A pilot who flies for sport in gardens and small woods wants a micro first-person-view quadcopter with a roll cage. It must be small enough to slip between branches and quick enough to race. After a tumble it should fly on, or be mended at the field. It carries only its own camera and sends live pictures to the pilot's goggles. It also warns by sound when the battery runs low. It flies outdoors in dry weather and lands on grass or paving without a stand.

The pilot already owns a set of battery packs, and the craft must take them as they are.

| Need | Target or limit |
|---|---|
| Number a year | 1 |
| Size over the turning rotors, antennas up | 180 long x 200 wide x 120 mm high |
| Mass, ready to fly | 270 g at most |
| Battery pack (given) | 60 x 33 x 30 mm, 92 g, 14.8 V, 0.85 Ah, 45C, XT60 plug |
| Flight on one pack | 7 min at a mean draw of 104 W |
| Thrust at full throttle | at least 3 times the weight |
| Thrust of one rotor in a hard manoeuvre | 3.3 N for a moment |
| Camera's line of sight | 20 to 30 degrees above the craft's level |
| Knock up or down at a motor mount | 150 N, frame stays straight |
| Push from above anywhere on the cage | 10 N, no lasting bend |
| Landing shock through the underside | 60 N, battery unhurt by the frame |
| Upside down on flat ground | camera and electronics clear |
| Changing a bent cage part | no unsoldering |

# The design

**What the pack and the box allow**

The pack holds 0.85 Ah x 14.8 V = 12.6 Wh. At 104 W that lasts 7.3 min, so there is almost nothing to spare. I budget 220 g. Adding up the pieces gives nearer 240 g, or 2.35 N, and I size with that.

Two propellers must fit one behind the other in 180 mm, so with a 4 mm gap each can be 88 mm at most.

| Choice | Taken | Alternative | Why it loses |
|---|---|---|---|
| Propeller | 76 mm (3 inch) | 102 mm (4 inch) | Two in line with a 4 mm gap take 208 mm |
| | | 64 mm (2.5 inch) | Ideal power for equal thrust rises as 1/diameter: 7.3 x 64/76 = 6.1 min |
| Motor spacing | 80 long x 100 mm wide | 80 mm square | Discs would end 2 mm from the centre line, through cage and electronics |
| Frame | 4.4 mm sandwich | 2.25 mm solid sheet of equal mass | Rotor's turning rate meets the arm's resonance inside the working speeds (below) |
| Roof | Four bent rods, 6.6 g | 94 x 39 x 1.5 mm aluminium plate | 15 g before its posts, and it covers the antennas |

The discs then measure 156 x 176 mm overall. A 24 mm corridor between left and right discs holds the electronics and the rails.

**Four rotors on direct drive**

Each rotor is a bought 1306 motor with the propeller clamped on its M4 stud. A motor of 3,100 rpm per volt gives 60/(2π x 3,100) = 3.1 mN m per ampere. The propeller figures are estimates for still air, still to be tested.

| State | Speed | Thrust | Torque needed | Motor current, 0.1 A of it for friction |
|---|---|---|---|---|
| Hover | 15,000 rpm | 0.6 N | 5 mN m | 1.7 A |
| Full throttle | 28,000 rpm | 2.1 N | 18 mN m | 5.9 A |
| Momentary peak | 35,000 rpm | 3.3 N | 28 mN m | 9.2 A |

The motor is rated at 18 mN m and peaks at 30. Each speed controller carries 16 A. All four rotors at their peak draw 37 A, and the pack gives 0.85 x 45 = 38 A. That is too close for an estimate: the peak has to be measured, and the top speed lowered if it is over. The throttle limit is set at 28,000 rpm, where the motors reach their rated torque.

The propeller's bore is 5 mm and the stud is 4 mm, so a turned and reamed ring centres it.

**A frame that must not ring**

Two 0.7 mm skins of 7075-T6 lie on a 3 mm PVC core. A knock of 150 N acts 33 mm from the arm's root, which is about 18 mm wide. The skins see 150 x 33/(18 x 0.7 x 3.7) = 106 MPa, against a yield of about 500 MPa. A hoop's notch cuts the root's corner 40 mm from the motor; at three times the plain stress, as beside a round hole, it sees 3 x 150 x 40/(18 x 0.7 x 3.7) = 386 MPa.

Stiffness settles the build. A solid 2.25 mm sheet gives about 100 N/mm at the motor. With 17 g there it rings near 390 Hz, between hover (250 Hz) and full throttle (467 Hz). I estimate the sandwich at 210 N/mm, which puts it at 560 Hz.

Windows in the core save about 10 g and leave 2 mm rims along the arms. These carry 150/(2 x 2 x 3.7) = 10 MPa in shear, and so do the glue lines. The glue is the link to test.

A spacer is potted in the core at each of the 20 screws, so the screws clamp metal only.

**A cage tied on, not screwed**

Two lengthwise rails lie on two cross hoops, all of 2.4 mm aluminium rod. The ends hook under the plate, so the rod carries an upward pull. A push from above hangs on the cable ties.

A 10 N push on a rail between hoop and end leg gives 10 x 33/4 = 83 N mm. The rod's section modulus is 1.36 mm³, so the stress is 61 MPa. At the middle of a hoop, 10 x 39/4 = 98 N mm gives 72 MPa. Right over a nose leg, the push bends the rail's hook 10.6 mm from its tie, at 10 x 10.6/1.36 = 78 MPa. 6061-T4 yields at 110 MPa or more.

The hoops lean inward above 8 mm, which leaves 2.3 mm to the blade tips. At the nose the rails slope back beside the camera, and the lens stays about 1 mm behind their front.

**Stacking the electronics in the corridor**

The battery strap crosses the deck. The power board bridges it on 2 mm foam tape, and a printed table stands over both. The receiver hangs under the table's roof and the flight controller lies on top. Each has 1 mm of foam, and three soldered pins join them, so they float as one.

The alarm is stuck to the cover. A 12 mm sounder tied between the rails would stand 3 mm above them, and dropped level with them it would meet the cover. So I take an alarm 6.8 mm high. On 2 mm foam tape it fills 8.8 of the 9.4 mm under the rails, and its mouth opens toward the tail.

The speed controllers lie on the arms in the propellers' wash, which cools them. The video transmitter sits on the tail. Its dipole leans back on the long end of a cable tie. The receiver's antennas stand in soft tubes that fold in a crash.

The main leads are 16 AWG. They run beside the table and round the tail, each in a sleeve with a tie of its own. The XT60 pair hangs outside the strap, where both halves can be gripped.

**Landing on the battery**

The pack hangs under a 6 mm foam pad with a 1 mm rubber face, 3.6 mm below the hoops' ties. A 60 N landing puts 60/1,270 = 0.047 MPa on the pad. The foam takes 0.15 MPa to squeeze by a quarter, so it gives about half a millimetre under a flat landing. One on an end or corner of the pack squeezes the foam harder there, and has still to be worked out.

**Making one**

For a single craft nothing may need a mould.

| Piece | Material | Process and what it asks |
|---|---|---|
| Skins | 7075-T6, 0.7 mm | Laser-cut, anodised; flat outlines |
| Core | PVC, 3 mm | Routed; rounded window corners |
| Rails, hoops | 6061-T4 rod | Bent at 3 mm radius, polished; hoop feet closed on the plate |
| Table, cover | PETG | Printed roof down |
| Camera bracket | 5052-H32, 1.5 mm | Laser-cut, one bend |
| Reducing rings | 6061-T6 | Turned, bore and outside in one chucking |
| Dipole sleeve | Brass tube | Sawn to a 12.78 mm quarter wave |
| Boards | FR4 | Etched and populated |
| Pads, mat | Foam, EPDM | Cut from sheet |

Motors, propellers, receiver, camera, transmitter, alarm, 5 V module, straps, a fused lead and 22 cable ties are bought.

**Order of assembly and repair**

1. Glue the plate, with pins through the screw holes to line up the layers.
2. Fit motors and speed controllers, then the power board. Set on the camera and solder the power board's wires while it lies open.
3. Screw down the table with its boards; solder the 5 V and signal wires; tie on the cover. Stick the alarm on that and solder its wires.
4. Fit the hoops, then slide the rails in from the sides.
5. Tie the rails' tails before the transmitter covers those slots.
6. Fit the antennas. With the pack beside the craft, plug in for the first time through the fused lead, then unplug. Fit propellers, pad and battery, and plug in last.

**Check against the brief**

| Target | Verdict |
|---|---|
| Size | Met: 156 x 176 x 107 mm |
| Mass | About 240 g by sum, without wires, solder and the parts on the etched boards; to be weighed against 270 g |
| Given pack | Met for size and plug: drawn round 60 x 33 x 30 mm, with the XT60's other half; peak current open |
| 7 min | 7.3 min to an empty pack, to be tested; missed at 5.8 min with a fifth in reserve |
| Thrust 3 times weight | 4 x 2.1/2.35 = 3.6 by estimate; to be tested |
| 3.3 N per rotor | Motor torque and frame suffice by calculation; thrust to be tested. The speed is counted on a full pack only; for a part-used one it is to be worked out |
| Camera 20 to 30 degrees | Met: 23 |
| 150 N knock | Skins hold at 106 MPa, 386 in the notch; glue to be tested |
| 10 N on cage | About 78 MPa at worst, in the rails' front hooks; to be tested |
| 60 N landing | Met by calculation when flat: 0.5 of 3.6 mm; end and corner open |
| Upside down | Missed for the antennas; met for camera, alarm and flight electronics, at most 26.4 mm over the deck under rails 29.4 mm high |
| Cage repair | Met, but slow: no unsoldering; repair at the field open |

The trade-offs I accept, and what stays open:

- The alarm's sounder is only 5 mm high. Whether the pilot hears it over the rotors, at the distance he flies, is to be tested.
- The antennas must stand clear of the metal cage to work. May they touch the ground upside down? That is for the buyer to say. If not, a place or a guard that keeps them clear of both ground and metal has to be worked out.
- At the momentary 35,000 rpm (583 Hz) a rotor passes the arm's resonance. Its two blades also shake the arm twice a turn, which reaches 560 Hz at 16,800 rpm, just above hover. This stays open: the shaking has to be measured, and the arm's stiffness or damping changed if it upsets the gyro.
- About 14 N over a nose leg starts to bend a rail. The rods are the parts meant to be changed.
- Changing a rail means breaking an antenna's glue bead, untying a battery lead and lifting the transmitter. The new bead is epoxy and must cure, so this repair isn't shown to work at the field; a fixing that goes back by hand has to be found. The hoops lie under the rails, so changing one means taking off both rails and peeling back the battery pad's rubber face.
- Keeping a fifth of the pack in reserve cuts the flight to 5.8 min. For 7 min the mean draw must fall to 12.6 x 0.8 x 60/7 = 86 W; I ask the buyer whether to fly that gently or land sooner.
- There is no fuse, since one that blew would drop the craft. As a short could start a fire, the first plug-in after building or mending goes through a lead with a 5 A fuse, with the propellers off and the motors left disarmed. The fuse wouldn't stop a rotor that started by mistake. The craft then draws less than 1 A.
- The speed controllers overheat under load without the propellers' wash. Each must be set to cut off a rotor that has stood still under power for half a second, and to keep it off until the pilot disarms; the model doesn't have that setting yet. Whether that comes before the controller gets too hot is to be tested with the propeller off and the motor clamped.
- Carbon skins would save about 10 g, but the mass limit doesn't call for them.

The model below doesn't have antennas that clear the ground upside down, or 7 min with a reserve. The buyer's two answers hold up its release, and so do the tests of the jam cut-off and of the alarm's loudness, and the open points on peak current, part-used pack, arm resonance, edge landing and field repair.

design.py (build123d, millimetres) builds the pieces and their assembly, and ends with product, the parts list, where each made piece names the folder of its shop programs. Its other words: bodies: what moves as one, the first standing still; joins: how the copies of a body hold; joints: a tree, each at 0 in the pose drawn; cables: drawn only; order: each copy with the way it comes from, and how far; show: about six seconds of the product at work; set: formed after fitting; in_place: wound, tied or threaded where it sits; yearly: how many are made in a year; spec: the ratings, loads, sizes and flows of such a product; aside: pushed off its place meanwhile; drives: what moves each axis; balances: it walks, flies, swims or balances. Part 1 of 2:

FILE: design.py
"""Micro camera quadcopter with a roll cage. x points to the nose, y to its left, z up."""

import math

from build123d import *


# Sandwich plate. Heights called _H are measured from its top face, the deck.
SKIN, CORE = 0.7, 3
PLATE = 2 * SKIN + CORE
MOTOR_X, MOTOR_Y = 40, 50
ARM_ANGLE = 65
PAD_R = 10.8  # over the corners of the hexagonal motor pad
PAD_FLAT = PAD_R * math.cos(math.radians(30))
ARM_NECK, ARM_ROOT = 5.3, 38  # front edge: half width at the pad, and where it is as wide as the pad again
NECK_AT = -PAD_R + ARM_NECK / math.tan(math.radians(60))
END_X, END_HALF, SHOULDER_HALF, WAIST_HALF = 44, 10.5, 16, 17.5
CORNER_R, NOTCH_R = 1.2, 1.7
SLOT_W, SLOT_L = 1.2, 3.3
POCKET_D, POCKET_DEPTH = 6, 2  # under each circlip
RIM, WINDOW_R, ARM_WINDOW = 2, 1.5, (-9, -36)  # windows in the core: the rim left round them, and their ends along each arm
BODY_WINDOWS = [(-42, -28, 5.6), (-26, -17, 22), (-9, 9, 31), (11, 20.5, 20), (22.5, 33, 9.4)]  # from x, to x, width
M2, M2_PITCH, M2_CLEAR, WASHER_D, WASHER_T, SCREW_L = 2, 0.4, 2.2, 5, 0.5, 7
SPACER_D, SPACER_HOLE = 4, 4.1  # potted in the core at every screw, which then clamps metal only

# Battery and straps
BATTERY_L, BATTERY_W, BATTERY_T, BATTERY_R = 60, 33, 30, 3
STRAP_W, STRAP_T, TAB_TOP, TAB_ROUND, GRIP_TOP = 20, 1.25, 33.5, 5.5, 28
BUCKLE_WIRE, BUCKLE_SPAN, BUCKLE_TILT = 1.5, 4.2, 65
PAD_L, PAD_W, PAD_T, MAT_T, FOAM_R, KEY_HOLE = 56, 27, 6, 1, 1, 3.5  # the pack stays 3.6 under the hoops' ties
PAD_NOTCHES = [(-13.5, 7, 5.8), (14, 6, 10.8), (25.5, 8, 5.8)]  # x, length and inner y, for the hoops' feet and the table's screws
PLUG_L, PLUG_W, PLUG_T, PLUG_NOSE, PLUG_PITCH, PLUG_PIN = 16, 16, 8, 7, 7.2, 3.5  # XT60
PLUG_X, PLUG_Y, PLUG_Z = 4, 26, 17  # the pair hangs on its leads outside the strap, both halves free to the fingers
BALANCE_AT, BALANCE_PITCH, BALANCE_T = (50, 13.5), 2.5, 4  # JST XH, five pins
BATTERY_Z = 2 * STRAP_T
PLATE_Z = BATTERY_Z + BATTERY_T + MAT_T + PAD_T
DECK = PLATE_Z + PLATE
EYE_Y, EYE_Z = -WAIST_HALF - STRAP_T - BUCKLE_WIRE / 2, BATTERY_Z + BATTERY_R

# Cage
ROD, BEND_R, ROD_CHAMFER = 2.4, 3, 0.3
HOOK_H = -PLATE - ROD / 2
RAIL_Y, RAIL_H, RAIL_LEG_X, RAIL_REAR_TIP_X, RAIL_FRONT_TIP_X = 7, 28.2, END_X + BEND_R, -37.2, 34
RAIL_REAR_KNEE_H, RAIL_REAR_SHOULDER_X, RAIL_FRONT_SHOULDER_X, RAIL_FRONT_KNEE_H = 17, -27.5, 38.5, 6
HOOP_X, HOOP_LEG_Y, HOOP_TIP_Y, HOOP_KNEE_H, HOOP_SHOULDER_Y = 14, 19.5, 11.5, 8, 14
HOOP_H = RAIL_H - ROD

# Cable ties
TIE_W, TIE_T, HEAD_W, HEAD_T = 2.5, 1, 4.4, 3.6
TIE_OFF = (ROD + SLOT_W) / 2 - 0.05  # from a rod to the middle of the slot beside it
HOOP_TIE_Y = 13.8
TAIL_TIE_X = -40  # these two ties hold the rails' rear hooks, and nothing else
NOSE_TIE_X = 36.4  # these two ties also hold the camera's bracket
ARM_TIE_AT, STACK_TIE_X, VTX_TIE_X = -31.5, 7.5, -30.5
LEAD_D, LEAD_X, LEAD_Y, LEAD_H, LEAD_DIP = 3, -38.8, 15.4, 1.3, 35  # 16 AWG silicone, where it is tied to the tail
LEAD_SLOT_Y, GUARD_D, GUARD_BORE, GUARD_L, GUARD_AHEAD = 11.1, 4.1, 3.1, 6, 2.3  # a sleeve keeps each lead off the plate's edge and its tie

# Motor 1306, from its foot
MOTOR_D, BASE_T, FOOT_CIRCLE = 17.6, 2.3, 12
RING_FROM, RING_TO, RING_BORE, SEAT_H, SEAT_D = 2.6, 10.2, 16.2, 13.5, 9
WINDOWS, WINDOW_FROM, WINDOW_TO, SPOKE = 8, 5.2, 7.9, 1.5
STUD_D, STUD_PITCH, STUD_TOP = 4, 0.7, 26.7  # M4
STATOR_D, STATOR_T, STATOR_H, TEETH, TOOTH_W, YOKE_D, TUBE_D = 13, 6, 3.6, 9, 1.2, 7.4, 6.2
MAGNETS, MAGNET_T, MAGNET_ANGLE = 12, 1.4, 24
SHAFT_D, SHAFT_TOP, SHAFT_END, GROOVE_D, CLIP_T, SHIM_T = 2, 13, -1.2, 1.5, 0.4, 0.3
BEARING_D, BEARING_T, RACE_D, TUBE_TOP = 5, 2.5, 3, 10.2  # MR52ZZ
BEARING_HS = (SHIM_T, TUBE_TOP - BEARING_T)

# Propeller, from the underside of its hub
PROP_D, HUB_D, HUB_T, PROP_BORE = 76, 12.4, 6.8, 5
# radius, y and z of the leading edge, y and z of the trailing edge, thickness
BLADE = [(4, 2.8, 5.5, -2.2, 0.7, 1.9), (11, 4.1, 5.6, -4.5, 0.5, 1.6), (18, 4.9, 5.6, -5.8, 0.5, 1.4),
         (25, 5.3, 5.6, -6.3, 0.7, 1.3), (32, 5.6, 5.6, -6.2, 1.0, 1.2), (39, 5.7, 5.6, -5.7, 1.4, 1.1)]
CAMBER, CREST = 0.6, 0.4  # rise of the section, and how far back along the chord it is thickest
LEAD_EDGE, TRAIL_EDGE, ROOT_R, HUB_EDGE = 0.5, 0.3, 0.2, 0.3
REDUCER_D, REDUCER_BORE, REDUCER_L, REDUCER_LEAD = 4.98, 4.02, 6.4, 0.1  # reamed, and turned in the same chucking, so that the propeller runs true
NUT_AF, NUT_FLANGE, NUT_HEX_TOP, NUT_TOP, NUT_CROWN = 7, 10, 4.2, 5.8, 6.6  # M4 flange nut

# Rotors: x side, y side, hand from above (1 anticlockwise), angle of the blades
ROTORS = {"front left": (1, 1, -1, 18), "front right": (1, -1, 1, 19), "rear right": (-1, -1, -1, 5), "rear left": (-1, 1, 1, 15)}

# Speed controller, along its arm from the motor's axis
ESC_L, ESC_W, ESC_T, ESC_R, ESC_AT, ESC_H = 23, 12.5, 1.6, 0.5, -24.5, 1.25
ESC_ACROSS, ARM_HALF = -0.35, 9  # middle and half width of the arm under its tie
ARCH_Y, ARCH_R = 2.5, 5.7  # the tie's two shoulders
SLEEVE_T, ESC_TOP_H, ESC_SLEEVE_L = 0.2, 4.65, 22

# Electronics table and cover
TABLE_FROM, TABLE_TO, TABLE_W, TABLE_H, SKIRT_H, ROOF, EDGE_R = -17.5, 27.5, 23, 13, 8, 1.2, 0.5
TABLE_X = (TABLE_FROM + TABLE_TO) / 2
LEG, INSERT_D, INSERT_L, INSERT_HOLE, INSERT_LEAD = 5.5, 3, 3, 4.5, 0.3
LEG_SET = 1.8  # the rear legs stand in from the table's end, so that the transmitter's plugs pull out
LEG_XS = (TABLE_FROM + LEG_SET + LEG / 2, TABLE_TO - LEG / 2)
LEGS = [(x, s * (TABLE_W - LEG) / 2) for x in LEG_XS for s in (1, -1)]
RX_L, RX_W, RX_T, RX_X, PLAY = 31, 19, 1, sum(LEG_XS) / 2, 0.3
STACK_X, COVER_L, COVER_T, COVER_WALL, COVER_ROOF = 4, 29, 4.6, 1.2, 1
FC_L, FC_W, FC_T, FC_R, FOAM_T = 26, 20, 0.8, 1, 1
FC_H, RX_H = TABLE_H + FOAM_T, TABLE_H - ROOF - FOAM_T  # the two boards float as one, each on foam, above and below the roof
PITCH, PIN, PIN_GRIP, PIN_HOLE = 2.54, 0.64, 0.6, 1  # pin header
HEADER_X, HEADER_Y, HEADER_SET, HEADER_REACH = 10.6, 3.5, 1.5, 10.5  # from the middle of the stack, front and rear
HEADER_PINS = [(k - 1.5) * PITCH for k in range(4)]
RX_PINS = [(k * PITCH, 8) for k in (-1, 0, 1)]
PIN_SLOT, ANTENNA_GATE = 2, 10
FEED_X, FEED_W, FEED_T = -6, 3, 3.2  # notch for the 5 V wires
BOOT_X, LAMP_X, BOOT_W = 9.6, 6, 6.4  # from the middle of the stack: boot button, status lamp, and their notch in the cover's left side

# Power distribution board
PDB_FROM, PDB_TO, PDB_WIDE_FROM, PDB_WIDE_TO, PDB_W, TONGUE_W, PDB_T, PDB_R = -17, 27, -9.8, 15, 20, 10.4, 1, 1
TAPE_L, TAPE_W, TAPE_T, TAPE_XS = 5, 9, 2, (-14, 24)
BUCK_L, BUCK_W, BUCK_X = 12.7, 10.2, 16  # BUCK_X: its row of pins

# Camera, on the slope of its bracket
CAMERA_TILT, BRACKET_X, BRACKET_T, BRACKET_W, BRACKET_RISE, BRACKET_FOOT, BRACKET_CORNER = 23, 42.8, 1.5, 16, 17.5, 10, 3.5
BRACKET_R, BRACKET_SLOT_W, BRACKET_SLOT_X, BRACKET_SLOT_UP = 1.5, 1.6, -8.3, 5.8  # the tie slots run right through the bend
GLUE_W, GLUE_L, GLUE_R = 2.6, 7, 1
LENS_UP, LENS_D, LENS_HOLE, BEZEL_D, BEZEL_FROM, BEZEL_T = 11.5, 7, 7.2, 10, 3, 3.5
CAMERA_BOARD, HOLDER, HOLDER_T, LENS_PITCH = 12, 9, 4, 0.35  # lens mount M7 x 0.35

# Video transmitter and dipole
VTX_X, VTX_L, VTX_W, VTX_TAPE_T, SHIELD_T, VTX_T = -31.5, 25, 20, 1.5, 2.2, 1
VTX_H = VTX_TAPE_T + SLEEVE_T + SHIELD_T
VTX_TOP_H = VTX_H + VTX_T
VTX_ARCH_H = 7.7  # its tie arches over the antenna lead
SWITCH_AT, SWITCH_L, SWITCH_W = (-8.3, -4.8), 5, 8.4
SOCKET_X, SOCKET_L, SOCKET_T, SOCKET_WALL, SOCKET_EAR = 9.3, 3.8, 3.2, 0.5, 1
SOCKETS, SOCKET_PITCH = ((-4.8, 5), (5, 3)), 1.25  # y and pins, for camera and supply; PicoBlade
HOUSING_L, HOUSING_IN, HOUSING_GRIP = 4, 2.2, 0.04  # a plug's length, how far it goes in, and how tight
UFL_AT = (-8.6, 5.5)
MAST_X, MAST_KNEE_H, MAST_LEAN, MAST_L = -26.3, 18, 14, 29
QUARTER_WAVE, DIPOLE_D, DIPOLE_WALL, DIPOLE_FROM, COAX_D, RADIATOR_D = 12.78, 2.5, 0.3, 1, 1.8, 1.6  # 5866 MHz
DIPOLE_OFF = (TIE_T + DIPOLE_D) / 2
SHRINK_T, SHRINK_L, CAP_FROM = 0.4, 7, 22

# Receiver antennas and voltage alarm
ANTENNA_X, ANTENNA_D, ANTENNA_BORE = 31.8, 3.2, 1.6
BEAD_WALL, BEAD_H = 0.4, ROD + 2 * TIE_T  # glue right round each tube, which is soft and folds aside in a crash
BEAD_R = ANTENNA_D / 2 + BEAD_WALL
ANTENNA_TIE_X, ANTENNA_Y = ANTENNA_X + BEAD_R + TIE_W / 2, RAIL_Y - ROD / 2 - BEAD_R
RIGHT_ANTENNA, LEFT_ANTENNA = (17, 63), (18, 56)  # heights of their ends
ALARM_D, ALARM_L, ALARM_X = 12, 5, -1
ALARM_H = TABLE_H + COVER_T + TAPE_T  # taped to the cover; its board ends 0.6 under the rails

UP, DOWN = (Align.CENTER, Align.CENTER, Align.MIN), (Align.CENTER, Align.CENTER, Align.MAX)


def sin(degrees):
    return math.sin(math.radians(degrees))


def cos(degrees):
    return math.cos(math.radians(degrees))


def on_arm(sx, along, across):
    """A point of a left arm: outward from its motor, and across toward the nose."""
    return (sx * (MOTOR_X + along * cos(ARM_ANGLE)) + across * sin(ARM_ANGLE), MOTOR_Y + along * sin(ARM_ANGLE) - sx * across * cos(ARM_ANGLE))


def arm_place(sx, sy):
    """On the deck under a motor, with x pointing outward along its arm."""
    return Pos(sx * MOTOR_X, sy * MOTOR_Y, DECK) * Rot(Z=math.degrees(math.atan2(sy * sin(ARM_ANGLE), sx * cos(ARM_ANGLE))))


def at_y(a, b, y):
    """Where the line through a and b has that y."""
    return (a[0] + (b[0] - a[0]) * (y - a[1]) / (b[1] - a[1]), y)


def wrap(discs, out=0):
    """The face inside a band drawn taut round discs (u, v, radius), which are listed anticlockwise; out grows it."""
    pairs = list(zip(discs, discs[1:] + discs[:1]))
    normals = [math.degrees(math.atan2(b[1] - a[1], b[0] - a[0]) - math.acos((a[2] - b[2]) / math.dist(a[:2], b[:2]))) for a, b in pairs]
    with BuildSketch() as face:
        with BuildLine():
            for k, (a, b) in enumerate(pairs):
                turn = (normals[k] - normals[k - 1]) % 360
                if a[2] + out > 0 and 0.01 < turn < 359.99:
                    CenterArc(a[:2], a[2] + out, normals[k - 1], turn)
                Line(*[(u + (r + out) * cos(normals[k]), v + (r + out) * sin(normals[k])) for u, v, r in (a, b)])
        make_face()
    return face.sketch


def over(u, v, r, angle):
    """The disc of radius r that leads a band over the corner (u, v), which points toward angle."""
    return (u - r * cos(angle), v - r * sin(angle), r)


# ---------------------------------------------------------------- frame


def plate_outline():
    half = [(END_X, END_HALF)]
    for sx, front_y, rear_y in ((1, SHOULDER_HALF, WAIST_HALF), (-1, WAIST_HALF, SHOULDER_HALF)):
        pad = [on_arm(sx, NECK_AT, ARM_NECK), *(on_arm(sx, PAD_R * cos(a), PAD_R * sin(a)) for a in (120, 60, 0, -60))]
        half += [at_y(pad[0], on_arm(sx, -ARM_ROOT, PAD_FLAT), front_y), *pad, at_y(pad[-1], on_arm(sx, -ARM_ROOT, -PAD_FLAT), rear_y)]
    half.append((-END_X, END_HALF))
    with BuildSketch() as outline:
        Polygon(*half, *((x, -y) for x, y in reversed(half)), align=None)
        inside = [half[k] for k in (1, 2, 9, 14)]
        fillet([v for v in outline.vertices() if any(math.dist((v.X, abs(v.Y)), p) < 0.01 for p in inside)], CORNER_R)
        with GridLocations(2 * HOOP_X, 2 * (HOOP_LEG_Y - BEND_R + NOTCH_R), 2, 2):  # the hoops' feet sit in these
            Circle(NOTCH_R, mode=Mode.SUBTRACT)
    return outline.sketch


SHOULDER_X = at_y(on_arm(-1, 0, -PAD_FLAT), on_arm(-1, -ARM_ROOT, -PAD_FLAT), SHOULDER_HALF)[0]  # where the tail meets the rear arms
MOTORS = [(sx * MOTOR_X, sy * MOTOR_Y) for sx, sy, _, _ in ROTORS.values()]
FEET = [(FOOT_CIRCLE / 2 * cos(a), FOOT_CIRCLE / 2 * sin(a)) for a in (45, 135, 225, 315)]
HOLES = [tuple((arm_place(sx, sy) * Pos(foot)).position)[:2] for sx, sy, _, _ in ROTORS.values() for foot in FEET] + LEGS
VTX_HALF = VTX_W / 2 + SLEEVE_T
# Tie slots: x, y, direction
SLOTS = [*((sx * HOOP_X + side * TIE_OFF, sy * HOOP_TIE_Y, 90) for sx in (1, -1) for sy in (1, -1) for side in (1, -1)),
         *((x, sy * RAIL_Y + side * TIE_OFF, 0) for x in (NOSE_TIE_X, TAIL_TIE_X) for sy in (1, -1) for side in (1, -1)),
         *((x, sy * y, 0) for x, y in ((LEAD_X, LEAD_SLOT_Y), (VTX_TIE_X, VTX_HALF + TIE_T / 2)) for sy in (1, -1))]


def core_windows():
    def front(along):
        return PAD_FLAT + (ARM_NECK - PAD_FLAT) * (along + ARM_ROOT) / (NECK_AT + ARM_ROOT) - RIM

    outer, inner = ARM_WINDOW
    corners = [(outer, front(outer)), (inner, front(inner)), (inner, RIM - PAD_FLAT), (outer, RIM - PAD_FLAT)]
    with BuildSketch() as windows:
        for sx in (1, -1):
            Polygon(*[on_arm(sx, *corner) for corner in corners][::-sx], align=None)
        mirror(about=Plane.XZ)
        for start, end, width in BODY_WINDOWS:
            with Locations((start, 0)):
                Rectangle(end - start, width, align=(Align.MIN, Align.CENTER))
        fillet(windows.vertices(), WINDOW_R)
    return windows.sketch


def plate_layer(thickness, hole, pocket=0):
    with BuildPart() as layer:
        extrude(plate_outline(), amount=thickness)
        with BuildSketch():
            with Locations(*HOLES):
                Circle(hole / 2)
            for x, y, direction in SLOTS:
                with Locations((x, y)):
                    SlotOverall(SLOT_L, SLOT_W, rotation=direction)
        extrude(amount=thickness, mode=Mode.SUBTRACT)
        if pocket:
            with BuildSketch(Plane.XY.offset(thickness)):
                with Locations(*MOTORS):
                    Circle(POCKET_D / 2)
            extrude(amount=-pocket, mode=Mode.SUBTRACT)
    return layer.part


def make_bottom_skin():
    return plate_layer(SKIN, M2_CLEAR)


def make_core():
    with BuildPart() as core:
        add(plate_layer(CORE, SPACER_HOLE, POCKET_DEPTH - SKIN))
        extrude(core_windows(), amount=CORE, both=True, mode=Mode.SUBTRACT)
    return core.part


def make_top_skin():
    return plate_layer(SKIN, M2_CLEAR, SKIN)


RAIL_PATH = [(RAIL_REAR_TIP_X, HOOK_H), (-RAIL_LEG_X, HOOK_H), (-RAIL_LEG_X, RAIL_REAR_KNEE_H), (RAIL_REAR_SHOULDER_X, RAIL_H),
             (RAIL_FRONT_SHOULDER_X, RAIL_H), (RAIL_LEG_X, RAIL_FRONT_KNEE_H), (RAIL_LEG_X, HOOK_H), (RAIL_FRONT_TIP_X, HOOK_H)]
HOOP_SIDE = [(HOOP_SHOULDER_Y, HOOP_H), (HOOP_LEG_Y, HOOP_KNEE_H), (HOOP_LEG_Y, HOOK_H), (HOOP_TIP_Y, HOOK_H)]
HOOP_PATH = [(-y, h) for y, h in reversed(HOOP_SIDE)] + HOOP_SIDE


def bent_rod(corners):
    with BuildPart() as rod:
        with BuildLine(Plane.XZ) as path:
            FilletPolyline(*corners, radius=BEND_R)
        with BuildSketch(Plane(path.line @ 0, z_dir=path.line % 0)):
            Circle(ROD / 2)
        sweep(path=path.line)
        chamfer([e for end in rod.faces().filter_by(GeomType.PLANE) for e in end.edges()], ROD_CHAMFER)
    return rod.part


def make_rail():
    return bent_rod(RAIL_PATH)


def make_hoop():
    return bent_rod(HOOP_PATH)


# ---------------------------------------------------------------- motor


def turned(*corners):
    """A section in the XZ plane, to be revolved about Z."""
    with BuildSketch(Plane.XZ) as section:
        Polygon(*corners, align=None)
    return section.sketch


def ring(outside, bore, height):
    with BuildPart() as piece:
        with BuildSketch():
            Circle(outside / 2)
            Circle(bore / 2, mode=Mode.SUBTRACT)
        extrude(amount=height)
    return piece.part


def make_motor_base():
    seat, land, edge = BEARING_D / 2, BEARING_D / 2 - 0.4, 0.3
    lower, upper = BEARING_HS[0] + BEARING_T, BEARING_HS[1]
    with BuildPart() as base:
        revolve(turned((seat, 0), (MOTOR_D / 2 - edge, 0), (MOTOR_D / 2, edge), (MOTOR_D / 2, BASE_T), (YOKE_D / 2, BASE_T), (YOKE_D / 2, STATOR_H), (TUBE_D / 2, STATOR_H),
                       (TUBE_D / 2, TUBE_TOP), (seat, TUBE_TOP), (seat, upper), (land, upper), (land, lower), (seat, lower)), Axis.Z)
        with Locations(*FEET):
            Hole(M2 / 2)
        with Locations((-MOTOR_D / 2, 0, BASE_T)):  # way out for the three phase wires
            Box(7, 4.6, 3.2, mode=Mode.SUBTRACT)
    return base.part


def make_stator():
    with BuildPart() as stator:
        with BuildSketch():
            Circle(STATOR_D / 2)
            Circle(STATOR_D / 2 - 0.5, mode=Mode.SUBTRACT)
            with PolarLocations(STATOR_D / 2, TEETH, 180 / TEETH):  # slot mouths
                Rectangle(2, 1, mode=Mode.SUBTRACT)
            with PolarLocations(YOKE_D / 2 - 0.2, TEETH):
                Rectangle((STATOR_D - YOKE_D) / 2, TOOTH_W, align=(Align.MIN, Align.CENTER))
            Circle(YOKE_D / 2)
            Circle(TUBE_D / 2, mode=Mode.SUBTRACT)
        extrude(amount=STATOR_T)
    return stator.part


def make_winding():
    start, length, build = YOKE_D / 2 + 0.1, 2, 0.7
    with BuildPart() as winding:
        for k in range(TEETH):
            with BuildSketch(Plane.YZ.rotated((0, 0, k * 360 / TEETH)).offset(start)):
                with Locations((0, STATOR_T / 2)):
                    RectangleRounded(TOOTH_W + 2 * build, STATOR_T + 2 * build, 1)
                    Rectangle(TOOTH_W, STATOR_T, mode=Mode.SUBTRACT)
            extrude(amount=length)
        with BuildSketch(Plane.XY.offset(-0.3)):  # links from coil to coil
            Circle(start + 1.4)
            Circle(start + 0.7, mode=Mode.SUBTRACT)
        extrude(amount=-0.6)
    return winding.part


def make_bearing_outer():
    return ring(BEARING_D, RACE_D + 0.1, BEARING_T)


def make_bearing_inner():
    return ring(RACE_D, SHAFT_D, BEARING_T)


def make_shaft():
    r, groove = SHAFT_D / 2, GROOVE_D / 2
    with BuildPart() as shaft:
        revolve(turned((0, SHAFT_END), (r - 0.2, SHAFT_END), (r, SHAFT_END + 0.2), (r, -CLIP_T - 0.05), (groove, -CLIP_T - 0.05), (groove, 0), (r, 0), (r, SHAFT_TOP), (0, SHAFT_TOP)), Axis.Z)
    return shaft.part


def make_shaft_washer():
    return ring(RACE_D, SHAFT_D + 0.05, SHIM_T)


def make_circlip():
    with BuildPart() as clip:
        with BuildSketch():
            Circle(2)
            Circle(GROOVE_D / 2, mode=Mode.SUBTRACT)
            Polygon((0, 0), (2.2, -1.9), (2.2, 1.9), align=None, mode=Mode.SUBTRACT)
        extrude(amount=CLIP_T)
    return clip.part


def make_bell():
    rim, spigot, stud = MOTOR_D / 2, RING_BORE / 2, STUD_D / 2
    with BuildPart() as bell:
        revolve(turned((0, SHAFT_TOP), (SHAFT_D / 2, SHAFT_TOP), (SHAFT_D / 2, TUBE_TOP), (RACE_D / 2, TUBE_TOP), (2.4, 11.1), (5, 11.1), (7.4, 10.1), (7.4, STATOR_H + STATOR_T),
                       (spigot, STATOR_H + STATOR_T), (spigot, RING_TO), (rim, RING_TO), (rim - 0.2, RING_TO + 0.6), (spigot, RING_TO + 0.8), (SEAT_D / 2, 12.4), (SEAT_D / 2, SEAT_H),
                       (stud, SEAT_H), (stud, STUD_TOP - 0.5), (stud - 0.5, STUD_TOP), (0, STUD_TOP)), Axis.Z)
        with BuildSketch(Plane.XY.offset(RING_TO - 0.2)) as windows:
            Circle(WINDOW_TO)
            Circle(WINDOW_FROM, mode=Mode.SUBTRACT)
            with PolarLocations(WINDOW_FROM, WINDOWS):
                Rectangle(2 * WINDOW_FROM, SPOKE, mode=Mode.SUBTRACT)
            fillet(windows.vertices(), 0.7)
        extrude(amount=SEAT_H - RING_TO, mode=Mode.SUBTRACT)
    return bell.part


def make_flux_ring():
    return ring(MOTOR_D, RING_BORE, RING_TO - RING_FROM)


def make_magnet():
    outside = RING_BORE / 2
    with BuildPart() as magnet:
        revolve(turned((outside - MAGNET_T, 0), (outside, 0), (outside, STATOR_T), (outside - MAGNET_T, STATOR_T)), Axis.Z, MAGNET_ANGLE)
    return magnet.part


def make_screw():
    """Button head, M2 x 7: it ends 0.2 inside the motor's base, and 0.8 short of the coils."""
    with BuildPart() as screw:
        revolve(turned((0, -SCREW_L), (0.75, -SCREW_L), (M2 / 2, 0.25 - SCREW_L), (M2 / 2, 0), (1.75, 0), (1.75, 1.3), (0, 1.3)), Axis.Z)
        fillet(screw.edges().sort_by(Axis.Z)[-1], 0.9)
        with BuildSketch(Plane.XY.offset(1.3)):
            RegularPolygon(0.65, 6, major_radius=False)
        extrude(amount=-0.9, mode=Mode.SUBTRACT)
    return screw.part


def make_washer():
    return ring(WASHER_D, M2_CLEAR, WASHER_T)


def make_spacer():
    return ring(SPACER_D, M2_CLEAR, CORE)


def make_insert():
    with BuildPart() as insert:
        Cylinder(INSERT_D / 2, INSERT_L, align=DOWN)
        Hole(M2 / 2)
    return insert.part


# ---------------------------------------------------------------- propeller


def blade_section(row, hand):
    """A cambered section at one radius; its leading edge lies toward +y on an anticlockwise propeller."""
    radius, lead_y, lead_z, trail_y, trail_z, thick = row
    lead, trail = Vector(lead_y, lead_z), Vector(trail_y, trail_z)
    chord = (lead - trail).normalized()
    up, crest = Vector(-chord.Y, chord.X), lead + (trail - lead) * CREST
    back = [lead + up * LEAD_EDGE / 2, crest + up * (CAMBER + thick / 2), trail + up * TRAIL_EDGE / 2]
    belly = [trail - up * TRAIL_EDGE / 2, crest + up * (CAMBER - thick / 2), lead - up * LEAD_EDGE / 2]
    with BuildSketch(Plane.YZ.offset(radius)) as section:
        with BuildLine():
            for arc in (back, [back[2], trail - chord * TRAIL_EDGE * 0.4, belly[0]], belly, [belly[2], lead + chord * LEAD_EDGE * 0.4, back[0]]):
                ThreePointArc(*[(hand * p.X, p.Y) for p in arc])
        make_face()
    return section.sketch


def blade(hand):
    with BuildPart() as lofted:
        loft([blade_section(row, hand) for row in BLADE])
    return lofted.part


def propeller(hand):
    with BuildPart() as prop:
        with PolarLocations(0, 2):
            add(blade(hand))
        Cylinder(PROP_D / 2, 4 * HUB_T, mode=Mode.INTERSECT)
        Cylinder(HUB_D / 2, HUB_T, align=UP)
        fillet([e for e in prop.edges() if abs(math.hypot((e @ 0.5).X, (e @ 0.5).Y) - HUB_D / 2) < 0.01 and e.geom_type == GeomType.BSPLINE], ROOT_R)
        chamfer(prop.faces().sort_by(Axis.Z)[-1].edges(), HUB_EDGE)
        Hole(PROP_BORE / 2)
    return prop.part


def make_propeller_ccw():
    return propeller(1)


def make_propeller_cw():
    return propeller(-1)


def make_reducing_ring():
    with BuildPart() as reducer:
        Cylinder(REDUCER_D / 2, REDUCER_L, align=UP)
        chamfer(reducer.edges().filter_by(GeomType.CIRCLE).sort_by(Axis.Z)[-1], REDUCER_LEAD)
        Hole(REDUCER_BORE / 2)
    return reducer.part


def make_flange_nut():
    with BuildPart() as nut:
        with BuildSketch():
            RegularPolygon(NUT_AF / 2, 6, major_radius=False)
        extrude(amount=NUT_HEX_TOP)
        revolve(turned((NUT_AF / 2, NUT_HEX_TOP), (NUT_FLANGE / 2, NUT_HEX_TOP - 1), (NUT_FLANGE / 2, NUT_HEX_TOP)), Axis.Z, mode=Mode.SUBTRACT)
        revolve(turned((0, 0), (NUT_FLANGE / 2, 0), (NUT_FLANGE / 2, 0.6), (NUT_CROWN / 2, 1.5), (NUT_CROWN / 2, NUT_TOP), (0, NUT_TOP)), Axis.Z)
        fillet(nut.edges().sort_by(Axis.Z)[-1], 0.6)
        with Locations((0, 0, NUT_TOP)):
            CounterBoreHole(STUD_D / 2, 2.4, 0.3)
    return nut.part


# ---------------------------------------------------------------- boards and their housings


def make_speed_controller():
    with BuildPart() as board:
        with BuildSketch():
            RectangleRounded(ESC_L, ESC_W, ESC_R)
        extrude(amount=ESC_T)
    return board.part


ESC_SECTION = [(ESC_W / 2 - 1.2, SLEEVE_T + 0.4, 0.4), (ESC_W / 2, ESC_H, 0), (ESC_W / 2, ESC_H + ESC_T, 0), (ESC_W / 2 - 0.7, ESC_TOP_H - SLEEVE_T - 0.4, 0.4)]
VTX_SECTION = [(VTX_W / 2 - 2, VTX_H - SHIELD_T, 0), (VTX_W / 2, VTX_H, 0), (VTX_W / 2, VTX_TOP_H, 0), (VTX_W / 2 - 2, VTX_TOP_H + 0.3, 0.4)]


def both_sides(discs):
    return discs + [(-u, v, r) for u, v, r in reversed(discs)]


def make_controller_sleeve():
    with BuildPart() as sleeve:
        extrude(Plane.YZ * wrap(both_sides(ESC_SECTION), SLEEVE_T), amount=ESC_SLEEVE_L / 2, both=True)
        extrude(Plane.YZ * wrap(both_sides(ESC_SECTION)), amount=ESC_L, both=True, mode=Mode.SUBTRACT)
    return sleeve.part


def make_power_board():
    with BuildPart() as board:
        with BuildSketch() as outline:
            with Locations((PDB_FROM, 0)):
                Rectangle(PDB_TO - PDB_FROM, TONGUE_W, align=(Align.MIN, Align.CENTER))
            with Locations((PDB_WIDE_FROM, 0)):
                Rectangle(PDB_WIDE_TO - PDB_WIDE_FROM, PDB_W, align=(Align.MIN, Align.CENTER))
            fillet(outline.vertices(), PDB_R)
            with Locations(*((BUCK_X, y) for y in HEADER_PINS)):
                Circle(PIN_HOLE / 2, mode=Mode.SUBTRACT)
        extrude(amount=PDB_T)
    return board.part


def make_step_down_module():
    with BuildPart() as module:
        with Locations((BUCK_L / 2 - PITCH / 2, 0)):
            Box(BUCK_L, BUCK_W, 0.8, align=UP)
        with Locations(*((0, y, -PDB_T - 0.4) for y in HEADER_PINS)):
            Box(PIN, PIN, 3, align=UP)
        with Locations((8, -1.8)):  # choke
            Box(4.2, 4.2, 2.8, align=UP)
        with Locations((3.6, -1.5), (3.6, 2.5), (8, 3)):  # regulator and capacitors
            Box(2.9, 1.8, 1.9, align=UP)
    return module.part


HEADER_HOLES = [(s * HEADER_X, -s * HEADER_Y + y) for s in (1, -1) for y in HEADER_PINS]


def make_flight_controller():
    with BuildPart() as board:
        with BuildSketch():
            RectangleRounded(FC_L, FC_W, FC_R)
            with Locations(*HEADER_HOLES, *RX_PINS):
                Circle(PIN_HOLE / 2, mode=Mode.SUBTRACT)
        extrude(amount=FC_T)
    return board.part


def make_header_pin():
    low, high = (PITCH - PIN) / 2, (PITCH + PIN) / 2
    with BuildPart() as pin:
        with BuildSketch(Plane.XZ):
            Polygon((-PIN / 2, -FC_T - 0.6), (PIN / 2, -FC_T - 0.6), (PIN / 2, low), (HEADER_REACH, low), (HEADER_REACH, high), (-PIN / 2, high), align=None)
        extrude(amount=PIN / 2, both=True)
    return pin.part


def make_header_body():
    with BuildPart() as body:
        with BuildSketch(Plane.YZ.offset(HEADER_SET)):
            with Locations((0, PITCH / 2)):
                Rectangle(4 * PITCH, PITCH)
            with Locations(*((y, PITCH / 2) for y in HEADER_PINS)):
                Rectangle(PIN_GRIP, PIN_GRIP, mode=Mode.SUBTRACT)
        extrude(amount=PITCH)
    return body.part


def make_receiver():
    with BuildPart() as receiver:
        with Locations((0, 0, -RX_T)):
            Box(RX_L, RX_W, RX_T, align=UP)
        for x, y, size, height in ((-3, -1, 7, 1.4), (7, 0, 4, 0.9), (12.5, 0, 3, 0.9), (-11, -4, 3.2, 1.6), (-11, 4, 2.9, 1.2)):  # processor, radio, amplifier, crystal, regulator
            with Locations((x, y, -RX_T - height)):
                Box(size, size, height, align=UP)
        with Locations(*((STACK_X - RX_X + x, y) for x, y in RX_PINS)):
            Box(PIN, PIN, FC_H - RX_H + FC_T + 0.7, align=UP)
    return receiver.part


def make_table():
    with BuildPart() as table:
        with BuildSketch(Plane.XY.offset(SKIRT_H)):
            with Locations((TABLE_X, 0)):
                Rectangle(TABLE_TO - TABLE_FROM, TABLE_W)
        extrude(amount=TABLE_H - SKIRT_H)
        with Locations(*LEGS):
            Box(LEG, LEG, SKIRT_H, align=UP)
        fillet(table.edges().filter_by(Axis.Z), EDGE_R)
        with BuildSketch():  # recess for the receiver
            with Locations((RX_X, 0)):
                Rectangle(RX_L + 2 * PLAY, RX_W + 2 * PLAY)
        extrude(amount=TABLE_H - ROOF, mode=Mode.SUBTRACT)
        with BuildSketch():  # the receiver's pins pass here
            with Locations((STACK_X, RX_PINS[1][1])):
                SlotCenterToCenter(2 * PITCH, PIN_SLOT)
        extrude(amount=TABLE_H, mode=Mode.SUBTRACT)
        with BuildSketch(Plane.YZ.offset(TABLE_TO)):  # way out for the antenna wires
            with Locations((0, SKIRT_H)):
                Rectangle(ANTENNA_GATE, 2 * (TABLE_H - ROOF - SKIRT_H))
        extrude(amount=RX_X - TABLE_TO, mode=Mode.SUBTRACT)
        with Locations(*LEGS):
            Cylinder(INSERT_D / 2, INSERT_HOLE, align=UP, mode=Mode.SUBTRACT)
        chamfer([e for face in table.faces().group_by(Axis.Z)[0] for hole in face.inner_wires() for e in hole.edges()], INSERT_LEAD)
    return table.part


def make_cover():
    room = COVER_T - COVER_ROOF
    with BuildPart() as cover:
        with BuildSketch():
            RectangleRounded(COVER_L, TABLE_W, EDGE_R)
        extrude(amount=COVER_T)
        Box(COVER_L - 2 * COVER_WALL, TABLE_W - 2 * COVER_WALL, room, align=UP, mode=Mode.SUBTRACT)
        with Locations(*((s * COVER_L / 2, -s * HEADER_Y) for s in (1, -1))):  # windows for the two pin headers
            Box(2 * (COVER_L / 2 - HEADER_X - HEADER_SET + PLAY), 4 * PITCH + 2 * PLAY, COVER_T, align=UP, mode=Mode.SUBTRACT)
        with Locations((FEED_X - STACK_X, -TABLE_W / 2)):
            Box(FEED_W, 3 * COVER_WALL, FEED_T, align=UP, mode=Mode.SUBTRACT)
        with Locations(((BOOT_X + LAMP_X) / 2, TABLE_W / 2)):
            Box(BOOT_W, 3 * COVER_WALL, FEED_T, align=UP, mode=Mode.SUBTRACT)
    return cover.part


def foam(length, width, thickness):
    with BuildPart() as pad:
        with BuildSketch():
            RectangleRounded(length, width, FOAM_R)
        extrude(amount=thickness)
    return pad.part


CONTROLLER_FOAM = (2 * HEADER_X - 3, 2 * RX_PINS[0][1] - 3, FOAM_T)  # between the rows of pins
RECEIVER_FOAM = (RX_L - 2, *CONTROLLER_FOAM[1:])
VTX_TAPE = (VTX_L - 7, 8, VTX_TAPE_T)


def make_controller_foam():
    return foam(*CONTROLLER_FOAM)


def make_receiver_foam():
    return foam(*RECEIVER_FOAM)


def make_board_tape():
    return foam(TAPE_L, TAPE_W, TAPE_T)


def make_transmitter_tape():
    return foam(*VTX_TAPE)


def make_battery_pad():
    with BuildPart() as pad:
        with BuildSketch() as outline:
            Rectangle(PAD_L, PAD_W)
            for x, length, y in PAD_NOTCHES:
                with Locations(*((x, s * (y + PAD_W / 2)) for s in (1, -1))):
                    Rectangle(length, PAD_W, mode=Mode.SUBTRACT)
            fillet(outline.vertices(), FOAM_R)
        extrude(amount=PAD_T)
    return pad.part


def make_battery_mat():
    with BuildPart() as mat:
        add(foam(PAD_L, PAD_W, MAT_T))
        with Locations(*LEGS):  # the key reaches the table's screws through these
            Hole(KEY_HOLE / 2)
    return mat.part


# ---------------------------------------------------------------- camera

# The bracket's front face: x across, y up the slope from the deck, z the way the lens looks.
SLOPE = Plane((0, 0, 0), x_dir=(0, 1, 0), z_dir=(cos(CAMERA_TILT), 0, sin(CAMERA_TILT)))
BRACKET_SLOT_YS = [s * (RAIL_Y - TIE_OFF) for s in (1, -1)]


def bracket_profile():
    top = Vector(-sin(CAMERA_TILT), cos(CAMERA_TILT)) * BRACKET_RISE
    heel = Vector(-BRACKET_T * (1 + sin(CAMERA_TILT)) / cos(CAMERA_TILT), BRACKET_T)
    with BuildSketch() as profile:
        Polygon((0, 0), top, top - Vector(cos(CAMERA_TILT), sin(CAMERA_TILT)) * BRACKET_T, heel, (-BRACKET_FOOT, BRACKET_T), (-BRACKET_FOOT, 0), align=None)
        fillet(profile.vertices().sort_by_distance(heel)[0], BRACKET_R)
        fillet(profile.vertices().sort_by_distance((0, 0))[0], BRACKET_R + BRACKET_T)
    return profile.sketch


def make_camera_bracket():
    with BuildPart() as bracket:
        extrude(Plane.XZ * bracket_profile(), amount=BRACKET_W / 2, both=True)
        with BuildSketch(SLOPE):
            with Locations((0, LENS_UP)):
                Circle(LENS_HOLE / 2)
            with Locations(*((s * BRACKET_W / 2, BRACKET_RISE) for s in (1, -1))):
                RegularPolygon(BRACKET_CORNER, 4)
            with Locations(*((y, 0) for y in BRACKET_SLOT_YS)):
                SlotOverall(2 * BRACKET_SLOT_UP, BRACKET_SLOT_W, rotation=90)
        extrude(amount=-2 * BRACKET_T, mode=Mode.SUBTRACT)
        with BuildSketch():
            with Locations(*((0, y) for y in BRACKET_SLOT_YS)):
                SlotOverall(-2 * BRACKET_SLOT_X, BRACKET_SLOT_W)
        extrude(amount=2 * BRACKET_T, mode=Mode.SUBTRACT)
    return bracket.part


def make_camera_glue():
    """A bead of hot-melt along one side of the lens holder, between the camera's board and the bracket."""
    with BuildPart() as bead:
        with Locations((HOLDER / 2, -0.5)):
            Box(GLUE_W, GLUE_L, HOLDER_T, align=(Align.MIN, Align.CENTER, Align.MAX))
        fillet(bead.faces().sort_by(Axis.X)[-1].edges(), GLUE_R)
    return bead.part


def make_camera_body():
    with BuildPart() as camera:
        Box(HOLDER, HOLDER, HOLDER_T, align=DOWN)
        with Locations((0, 0, -HOLDER_T - 1)):
            Box(CAMERA_BOARD, CAMERA_BOARD, 1, align=UP)
        with Locations((-2.5, 0, -HOLDER_T - 2)):  # microphone
            Cylinder(2, 1, align=UP)
        Hole(LENS_D / 2, HOLDER_T - 1)
    return camera.part


def make_lens():
    front = BRACKET_T + BEZEL_FROM + BEZEL_T
    with BuildPart() as lens:
        revolve(turned((0, -2), (LENS_D / 2, -2), (LENS_D / 2, front - BEZEL_T - 0.8), (BEZEL_D / 2, front - BEZEL_T), (BEZEL_D / 2, front - 0.4), (BEZEL_D / 2 - 0.4, front),
                       (BEZEL_D / 2 - 1.2, front), (2.6, front - 1), (0, front - 1)), Axis.Z)
        with Locations((0, 0, front - 5.2)):
            Sphere(4.9, 58, 90, align=None)
    return lens.part


# ---------------------------------------------------------------- video transmitter and antennas


def make_transmitter_board():
    with BuildPart() as board:
        Box(VTX_L, VTX_W, VTX_T, align=UP)
        with Locations((-1.5, 4.5, VTX_T), (3.5, -5, VTX_T)):  # regulator and choke
            Box(4, 4, 0.6, align=UP)
        with Locations((-3, -5, VTX_T)):
            with GridLocations(1.6, 2.2, 2, 3):
                Box(0.8, 1.4, 0.4, align=UP)
    return board.part


def make_transmitter_shield():
    with BuildPart() as shield:
        Box(VTX_L - 4, VTX_W - 4, SHIELD_T, align=UP)
        offset(amount=-0.2, openings=shield.faces().sort_by(Axis.Z)[-1])
    return shield.part


def make_channel_switch():
    with BuildPart() as switch:
        Box(SWITCH_L, SWITCH_W, 2.4, align=UP)
        with Locations((0, 0, 2.4)):
            with GridLocations(0, 1.7, 1, 4):
                Box(2.6, 1, 1.2, mode=Mode.SUBTRACT)
    return switch.part


def make_switch_slider():
    with BuildPart() as slider:
        Box(1.1, 1, 0.7, align=UP)
    return slider.part


def socket(pins):
    width = pins * SOCKET_PITCH + 2 * SOCKET_WALL
    with BuildPart() as body:
        Box(SOCKET_L, width, SOCKET_T, align=UP)
        with Locations((SOCKET_L / 2, 0)):  # soldered ears
            Box(HOUSING_IN, width + 2 * SOCKET_EAR, SOCKET_T - 1, align=(Align.MAX, Align.CENTER, Align.MIN))
        with Locations((SOCKET_L / 2, 0, SOCKET_T / 2)):
            Box(2 * HOUSING_IN, pins * SOCKET_PITCH, SOCKET_T - 2 * SOCKET_WALL, mode=Mode.SUBTRACT)
        with Locations((SOCKET_L / 2, 0, SOCKET_T)):  # slots for the plug's keys
            with GridLocations(0, (pins - 1) * SOCKET_PITCH, 1, 2):
                Box(HOUSING_IN, 0.6, 2 * SOCKET_WALL, mode=Mode.SUBTRACT)
    return body.part


def housing(pins):
    """A plug, from the mouth of its socket. Its two keys let it in one way up only."""
    out = HOUSING_L - HOUSING_IN
    with BuildPart() as plug:
        with Locations((out, 0)):
            Box(HOUSING_L, pins * SOCKET_PITCH + HOUSING_GRIP, SOCKET_T - 2 * SOCKET_WALL, align=(Align.MAX, Align.CENTER, Align.CENTER))
            Box(0.8, pins * SOCKET_PITCH + 2 * SOCKET_WALL, SOCKET_T - 2 * SOCKET_WALL, align=(Align.MAX, Align.CENTER, Align.CENTER))  # grip
        with Locations((0, 0, SOCKET_T / 2 - SOCKET_WALL)):
            with GridLocations(0, (pins - 1) * SOCKET_PITCH, 1, 2):
                Box(HOUSING_IN - 0.2, 0.5, SOCKET_WALL - 0.1, align=UP)
        with Locations((out, 0)):
            with GridLocations(0, SOCKET_PITCH, 1, pins):
                Box(1.2, 1, 1.2, mode=Mode.SUBTRACT)
    return plug.part


def make_camera_socket():
    return socket(SOCKETS[0][1])


def make_supply_socket():
    return socket(SOCKETS[1][1])


def make_camera_plug():
    return housing(SOCKETS[0][1])


def make_supply_plug():
    return housing(SOCKETS[1][1])


def make_antenna_socket():
    with BuildPart() as ufl:
        Box(2.6, 2.6, 0.4, align=UP)
        Cylinder(1.1, 2.2, align=UP)
    return ufl.part


def make_transmitter_sleeve():
    with BuildPart() as sleeve:
        extrude(Plane.YZ.offset(-VTX_L / 2) * wrap(both_sides(VTX_SECTION), SLEEVE_T), amount=VTX_L / 2 + SOCKET_X - SOCKET_L / 2 - PLAY)
        extrude(Plane.YZ * wrap(both_sides(VTX_SECTION)), amount=VTX_L, both=True, mode=Mode.SUBTRACT)
        with Locations((*SWITCH_AT, VTX_TOP_H)):
            Box(SWITCH_L + 2 * PLAY, SWITCH_W + 2 * PLAY, 2, align=UP, mode=Mode.SUBTRACT)
        with Locations((*UFL_AT, VTX_TOP_H)):
            Cylinder(2.2, 2, align=UP, mode=Mode.SUBTRACT)
    return sleeve.part


def make_dipole_sleeve():
    return ring(DIPOLE_D, DIPOLE_D - 2 * DIPOLE_WALL, QUARTER_WAVE)


def make_radiator():
    with BuildPart() as radiator:
        Cylinder(COAX_D / 2, QUARTER_WAVE, align=UP)
        Cylinder(RADIATOR_D / 2, 2 * QUARTER_WAVE, align=UP)
    return radiator.part


def round_mast(diameter):
    return [(-TIE_T / 2, TIE_W / 2, 0), (-TIE_T / 2, -TIE_W / 2, 0), (TIE_T / 2, -TIE_W / 2, 0), (DIPOLE_OFF, 0, diameter / 2), (TIE_T / 2, TIE_W / 2, 0)]


def make_dipole_collar():
    with BuildPart() as collar:
        extrude(wrap(round_mast(DIPOLE_D), SHRINK_T), amount=SHRINK_L)
        with BuildSketch():
            Rectangle(TIE_T, TIE_W)
            Rectangle(DIPOLE_OFF, DIPOLE_D / 2, align=(Align.MIN, Align.CENTER))
            with Locations((DIPOLE_OFF, 0)):
                Circle(DIPOLE_D / 2)
        extrude(amount=SHRINK_L, mode=Mode.SUBTRACT)
    return collar.part


def make_dipole_cap():
    with BuildPart() as cap:
        extrude(wrap(round_mast(RADIATOR_D), SHRINK_T), amount=SHRINK_L)
        loft([Plane.XY.offset(SHRINK_L) * wrap(round_mast(RADIATOR_D), SHRINK_T), Plane.XY.offset(SHRINK_L + 2.5) * wrap([(u * 0.2, v, r * 0.2) for u, v, r in round_mast(RADIATOR_D)], 0.2)])
        extrude(wrap(round_mast(RADIATOR_D)), amount=SHRINK_L, mode=Mode.SUBTRACT)
    return cap.part


def antenna_tube(low, high):
    with BuildPart() as tube:
        Cylinder(ANTENNA_D / 2, high - low, align=UP)
        fillet(tube.edges().filter_by(GeomType.CIRCLE), 0.5)
        Hole(ANTENNA_BORE / 2)
    return tube.part


def make_right_antenna_tube():
    return antenna_tube(*RIGHT_ANTENNA)


def make_left_antenna_tube():
    return antenna_tube(*LEFT_ANTENNA)


def make_glue_bead():
    """From a tube's axis. It fills the corner between tube, rail and tie, and keys into the tie's loop."""
    rail_y = RAIL_Y - ANTENNA_Y
    with BuildPart() as bead:
        with BuildSketch():
            Circle(BEAD_R)
            with Locations((0, -BEAD_R)):
                Rectangle(BEAD_R, BEAD_R + rail_y, align=Align.MIN)
            Circle(ANTENNA_D / 2, mode=Mode.SUBTRACT)
        extrude(amount=BEAD_H / 2, both=True)
        with Locations((BEAD_R, -BEAD_R)):
            Box(TIE_W, BEAD_R + rail_y - ROD / 4, ROD, align=(Align.MIN, Align.MIN, Align.CENTER))
        with BuildSketch(Plane.YZ):
            with Locations((rail_y, 0)):
                Circle(ROD / 2)
        extrude(amount=BEAD_R + TIE_W, mode=Mode.SUBTRACT)
    return bead.part


def make_alarm_sounder():
    with BuildPart() as sounder:
        Cylinder(ALARM_D / 2, ALARM_L, align=UP)
        fillet(sounder.edges().sort_by(Axis.Z)[0], 0.5)
        with Locations((-ALARM_D / 2, 0, ALARM_L / 2)):  # its mouth, toward the tail
            Cylinder(1, 4, rotation=(0, 90, 0), mode=Mode.SUBTRACT)
    return sounder.part


def make_alarm_board():
    with BuildPart() as board:
        Cylinder(ALARM_D / 2 - 1, 0.8, align=UP)
        with Locations((0, 1, 0.8)):
            Box(3, 3, 1, align=UP)
    return board.part


# ---------------------------------------------------------------- battery


def make_battery():
    with BuildPart() as pack:
        Box(BATTERY_L, BATTERY_W, BATTERY_T, align=UP)
        chamfer(pack.faces().sort_by(Axis.X)[-1].edges().filter_by(Axis.Y), 5)  # the wrap is drawn in over the tabs
        fillet(pack.edges(), BATTERY_R)
    return pack.part


def plug_contacts():
    with BuildSketch(Plane.YZ.offset(-PLUG_NOSE - 0.2)) as contacts:
        with GridLocations(0, PLUG_PITCH, 1, 2):
            Circle(PLUG_PIN / 2)
    return contacts.sketch


def make_battery_plug():
    with BuildPart() as plug:
        with Locations((PLUG_L / 4 + 2, 0)):
            Box(PLUG_L / 2 + 4, PLUG_T, PLUG_W)
        with Locations((-PLUG_NOSE / 2, 0)):
            Box(PLUG_NOSE, PLUG_T - 2.2, PLUG_W - 2.2)
        chamfer(plug.edges().filter_by(Axis.X), 0.8)
        extrude(plug_contacts(), amount=PLUG_NOSE, mode=Mode.SUBTRACT)
    return plug.part


def make_craft_plug():
    with BuildPart() as plug:
        with Locations((-PLUG_L / 2, 0)):
            Box(PLUG_L, PLUG_T, PLUG_W)
        chamfer(plug.edges().filter_by(Axis.X), 0.8)
        Box(2 * PLUG_NOSE + 0.4, PLUG_T - 2.1, PLUG_W - 2.1, mode=Mode.SUBTRACT)
        extrude(plug_contacts(), amount=PLUG_NOSE - 0.5)
    return plug.part


def make_balance_plug():
    with BuildPart() as plug:
        Box(6 * BALANCE_PITCH - 0.5, 7.5, BALANCE_T, align=(Align.CENTER, Align.MIN, Align.MIN))
        with BuildSketch(Plane.XZ):
            with Locations((0, BALANCE_T / 2)):
                with GridLocations(BALANCE_PITCH, 0, 5, 1):
                    Rectangle(1.8, 2.4)
        extrude(amount=-2, mode=Mode.SUBTRACT)
    return plug.part


def make_lead_sleeve():
    return ring(GUARD_D, GUARD_BORE, GUARD_L)


EYE = (EYE_Y, EYE_Z, BUCKLE_WIRE / 2)
RIGHT_EDGE, LEFT_EDGE = ((s * (BATTERY_W / 2 - BATTERY_R), BATTERY_Z + BATTERY_R, BATTERY_R) for s in (-1, 1))


def make_loop_strap():
    """Its end is sewn round the buckle. It runs up the right side, over the plate, down the left side and back under the battery."""
    inside = [(-WAIST_HALF, BATTERY_Z, 0), LEFT_EDGE, (WAIST_HALF, PLATE_Z, 0), (WAIST_HALF, DECK, 0), (-WAIST_HALF, DECK, 0)]
    with BuildPart() as strap:
        with BuildSketch(Plane.YZ):
            add(wrap(inside, STRAP_T))
            add(wrap(inside), mode=Mode.SUBTRACT)
            with Locations((EYE_Y, 0)):
                Rectangle(2 * (RIGHT_EDGE[0] - EYE_Y), EYE_Z, align=(Align.CENTER, Align.MIN), mode=Mode.SUBTRACT)
            with Locations((-WAIST_HALF, EYE_Z)):  # the doubled end
                Rectangle(2 * STRAP_T + BUCKLE_WIRE, TAB_TOP - TAB_ROUND - EYE_Z, align=(Align.MAX, Align.MIN))
            with Locations(EYE[:2]):
                Circle(BUCKLE_WIRE / 2 + STRAP_T)
                Circle(BUCKLE_WIRE / 2, mode=Mode.SUBTRACT)
        extrude(amount=STRAP_W / 2, both=True)
    return strap.part

def make_hook_strap():
    """It grips the loop strap on the left side, runs under the battery and through the buckle, and closes on the right side."""
    inside = [EYE, RIGHT_EDGE, LEFT_EDGE, (WAIST_HALF, PLATE_Z, 0), (EYE_Y, TAB_TOP, BUCKLE_WIRE / 2)]
    tab_r = ((STRAP_W / 2) ** 2 + TAB_ROUND**2) / (2 * TAB_ROUND)
    with BuildPart() as strap:
        with BuildSketch(Plane.YZ):
            add(wrap(inside, 2 * STRAP_T))
            add(wrap(inside, STRAP_T), mode=Mode.SUBTRACT)
            with Locations((EYE_Y - BUCKLE_WIRE / 2 - STRAP_T, GRIP_TOP)):
                Rectangle(2 * BATTERY_W, TAB_TOP, align=Align.MIN, mode=Mode.SUBTRACT)
        extrude(amount=STRAP_W / 2, both=True)
        with BuildSketch(Plane.XZ):  # rounded tab
            with Locations((0, TAB_TOP - TAB_ROUND)):
                Rectangle(STRAP_W, TAB_TOP, align=(Align.CENTER, Align.MIN))
            with Locations((0, TAB_TOP - tab_r)):
                Circle(tab_r, mode=Mode.SUBTRACT)
        extrude(amount=BATTERY_W, mode=Mode.SUBTRACT)
    return strap.part


def make_buckle():
    with BuildPart() as buckle:
        with BuildSketch(mode=Mode.PRIVATE) as loop:
            with Locations((0, -BUCKLE_SPAN / 2)):
                RectangleRounded(STRAP_W + 4, BUCKLE_SPAN, 1.8)
        path = loop.sketch.wire()
        with BuildSketch(Plane(path @ 0, z_dir=path % 0)):
            Circle(BUCKLE_WIRE / 2)
        sweep(path=path)
    return buckle.part


# ---------------------------------------------------------------- cable ties, each as it is drawn tight


def tie(discs, head, facing):
    """The band lies round discs in the XY plane; the head stands on the point head, and its cut tail points toward facing."""
    seat = Plane((*head, 0), x_dir=(0, 0, 1), z_dir=(cos(facing), sin(facing), 0))
    with BuildPart() as band:
        with BuildSketch(seat):
            RectangleRounded(HEAD_W, HEAD_W, 0.7)
        extrude(amount=HEAD_T)
        chamfer(band.faces().sort_by(Axis(seat.origin, seat.z_dir))[-1].edges(), 0.3)
        with BuildSketch(seat.offset(HEAD_T - 1)):
            Rectangle(TIE_W + 0.5, TIE_W)
        extrude(amount=1, mode=Mode.SUBTRACT)
        with BuildSketch(seat.offset(HEAD_T - 1)):
            Rectangle(TIE_W, TIE_T)
        extrude(amount=1.2)
        extrude(wrap(discs, TIE_T), amount=TIE_W / 2, both=True)
        extrude(wrap(discs), amount=HEAD_W, both=True, mode=Mode.SUBTRACT)
    return band.part


def make_arm_tie():
    return tie(both_sides([(ARM_HALF, -PLATE, 0), (ARM_HALF, 1, 0), (ARCH_Y, 0, ARCH_R)]), (ARM_HALF - 1.2, 3.4), 10)


def round_box(u, v, r):
    return both_sides([(u - r, r - v, r), (u - r, v - r, r)])


def round_rod(top):
    return [(0, HOOK_H, ROD / 2), (ROD / 2, top, 0), (-ROD / 2, top, 0)]


def make_hoop_tie():
    return tie(round_rod(0), (0, 0), 90)


def make_nose_tie():
    return tie(round_rod(BRACKET_T), (0, HOOK_H - ROD / 2), -90)


def make_tail_tie():
    return tie(round_rod(0), (0, HOOK_H - ROD / 2), -90)


def make_lead_tie():
    """Through a slot of its own, round the edge of the tail and the sleeve of a battery lead."""
    r, inner = GUARD_D / 2, LEAD_SLOT_Y + TIE_T / 2
    slant = (r * (1 - cos(LEAD_DIP)) + TIE_W / 2 * sin(LEAD_DIP)) / cos(LEAD_DIP)
    edge = END_HALF + (SHOULDER_HALF - END_HALF) * (END_X + LEAD_X + TIE_W / 2) / (END_X + SHOULDER_X)
    return tie([(inner, -PLATE, 0), (edge, -PLATE, 0), (LEAD_Y, LEAD_H - slant, r), (LEAD_Y, LEAD_H + slant, r), (inner, 0, 0)], (LEAD_Y + r, LEAD_H + 0.8), 10)


def make_crossing_tie():
    half = ROD / 2 / cos(45) + TIE_W / 2
    return tie(round_box(half, ROD, 1.2), (half + 0.7, -0.4), -5)


def make_stack_tie():
    side = [over(TABLE_W / 2, SKIRT_H, 2, -45), over(TABLE_W / 2, TABLE_H + COVER_T, 4, 45)]
    return tie(both_sides(side), (TABLE_W / 2 + 0.9, TABLE_H), 0)


def make_transmitter_tie():
    side = [(VTX_HALF, -PLATE, 0), (VTX_HALF, VTX_TOP_H, 0), (VTX_HALF - 5, VTX_ARCH_H - 4, 4)]
    return tie(both_sides(side), (VTX_HALF - 2.4, VTX_ARCH_H - 0.8), 70)


def make_mast_tie():
    """Round the transmitter's tie. Its tail is left long, and carries the dipole."""
    x, low = VTX_TIE_X - MAST_X, VTX_ARCH_H
    knee, lean = Vector(0, MAST_KNEE_H), Vector(-sin(MAST_LEAN), cos(MAST_LEAN))
    discs = [(x - TIE_W / 2, low, 0), (-TIE_T, low, 0), (-TIE_T, low + TIE_T, 0), (x - TIE_W / 2, low + TIE_T, 0)]
    with BuildPart() as mast:
        add(tie(discs, (0, low - 0.4), 90))
        with BuildSketch():
            with Locations((0, low + HEAD_T - 1)):
                Rectangle(TIE_T, MAST_KNEE_H - low - HEAD_T + 1, align=(Align.CENTER, Align.MIN))
            with Locations(knee + lean * MAST_L / 2):
                Rectangle(TIE_T, MAST_L, rotation=MAST_LEAN)
        extrude(amount=TIE_W / 2, both=True)
    return mast.part


def make_antenna_tie():
    """Square across both rails. Each antenna tube stands in the corner between it and a rail."""
    return tie([(RAIL_Y, 0, ROD / 2), (-RAIL_Y, 0, ROD / 2)], (-RAIL_Y - 0.7, 1), 130)
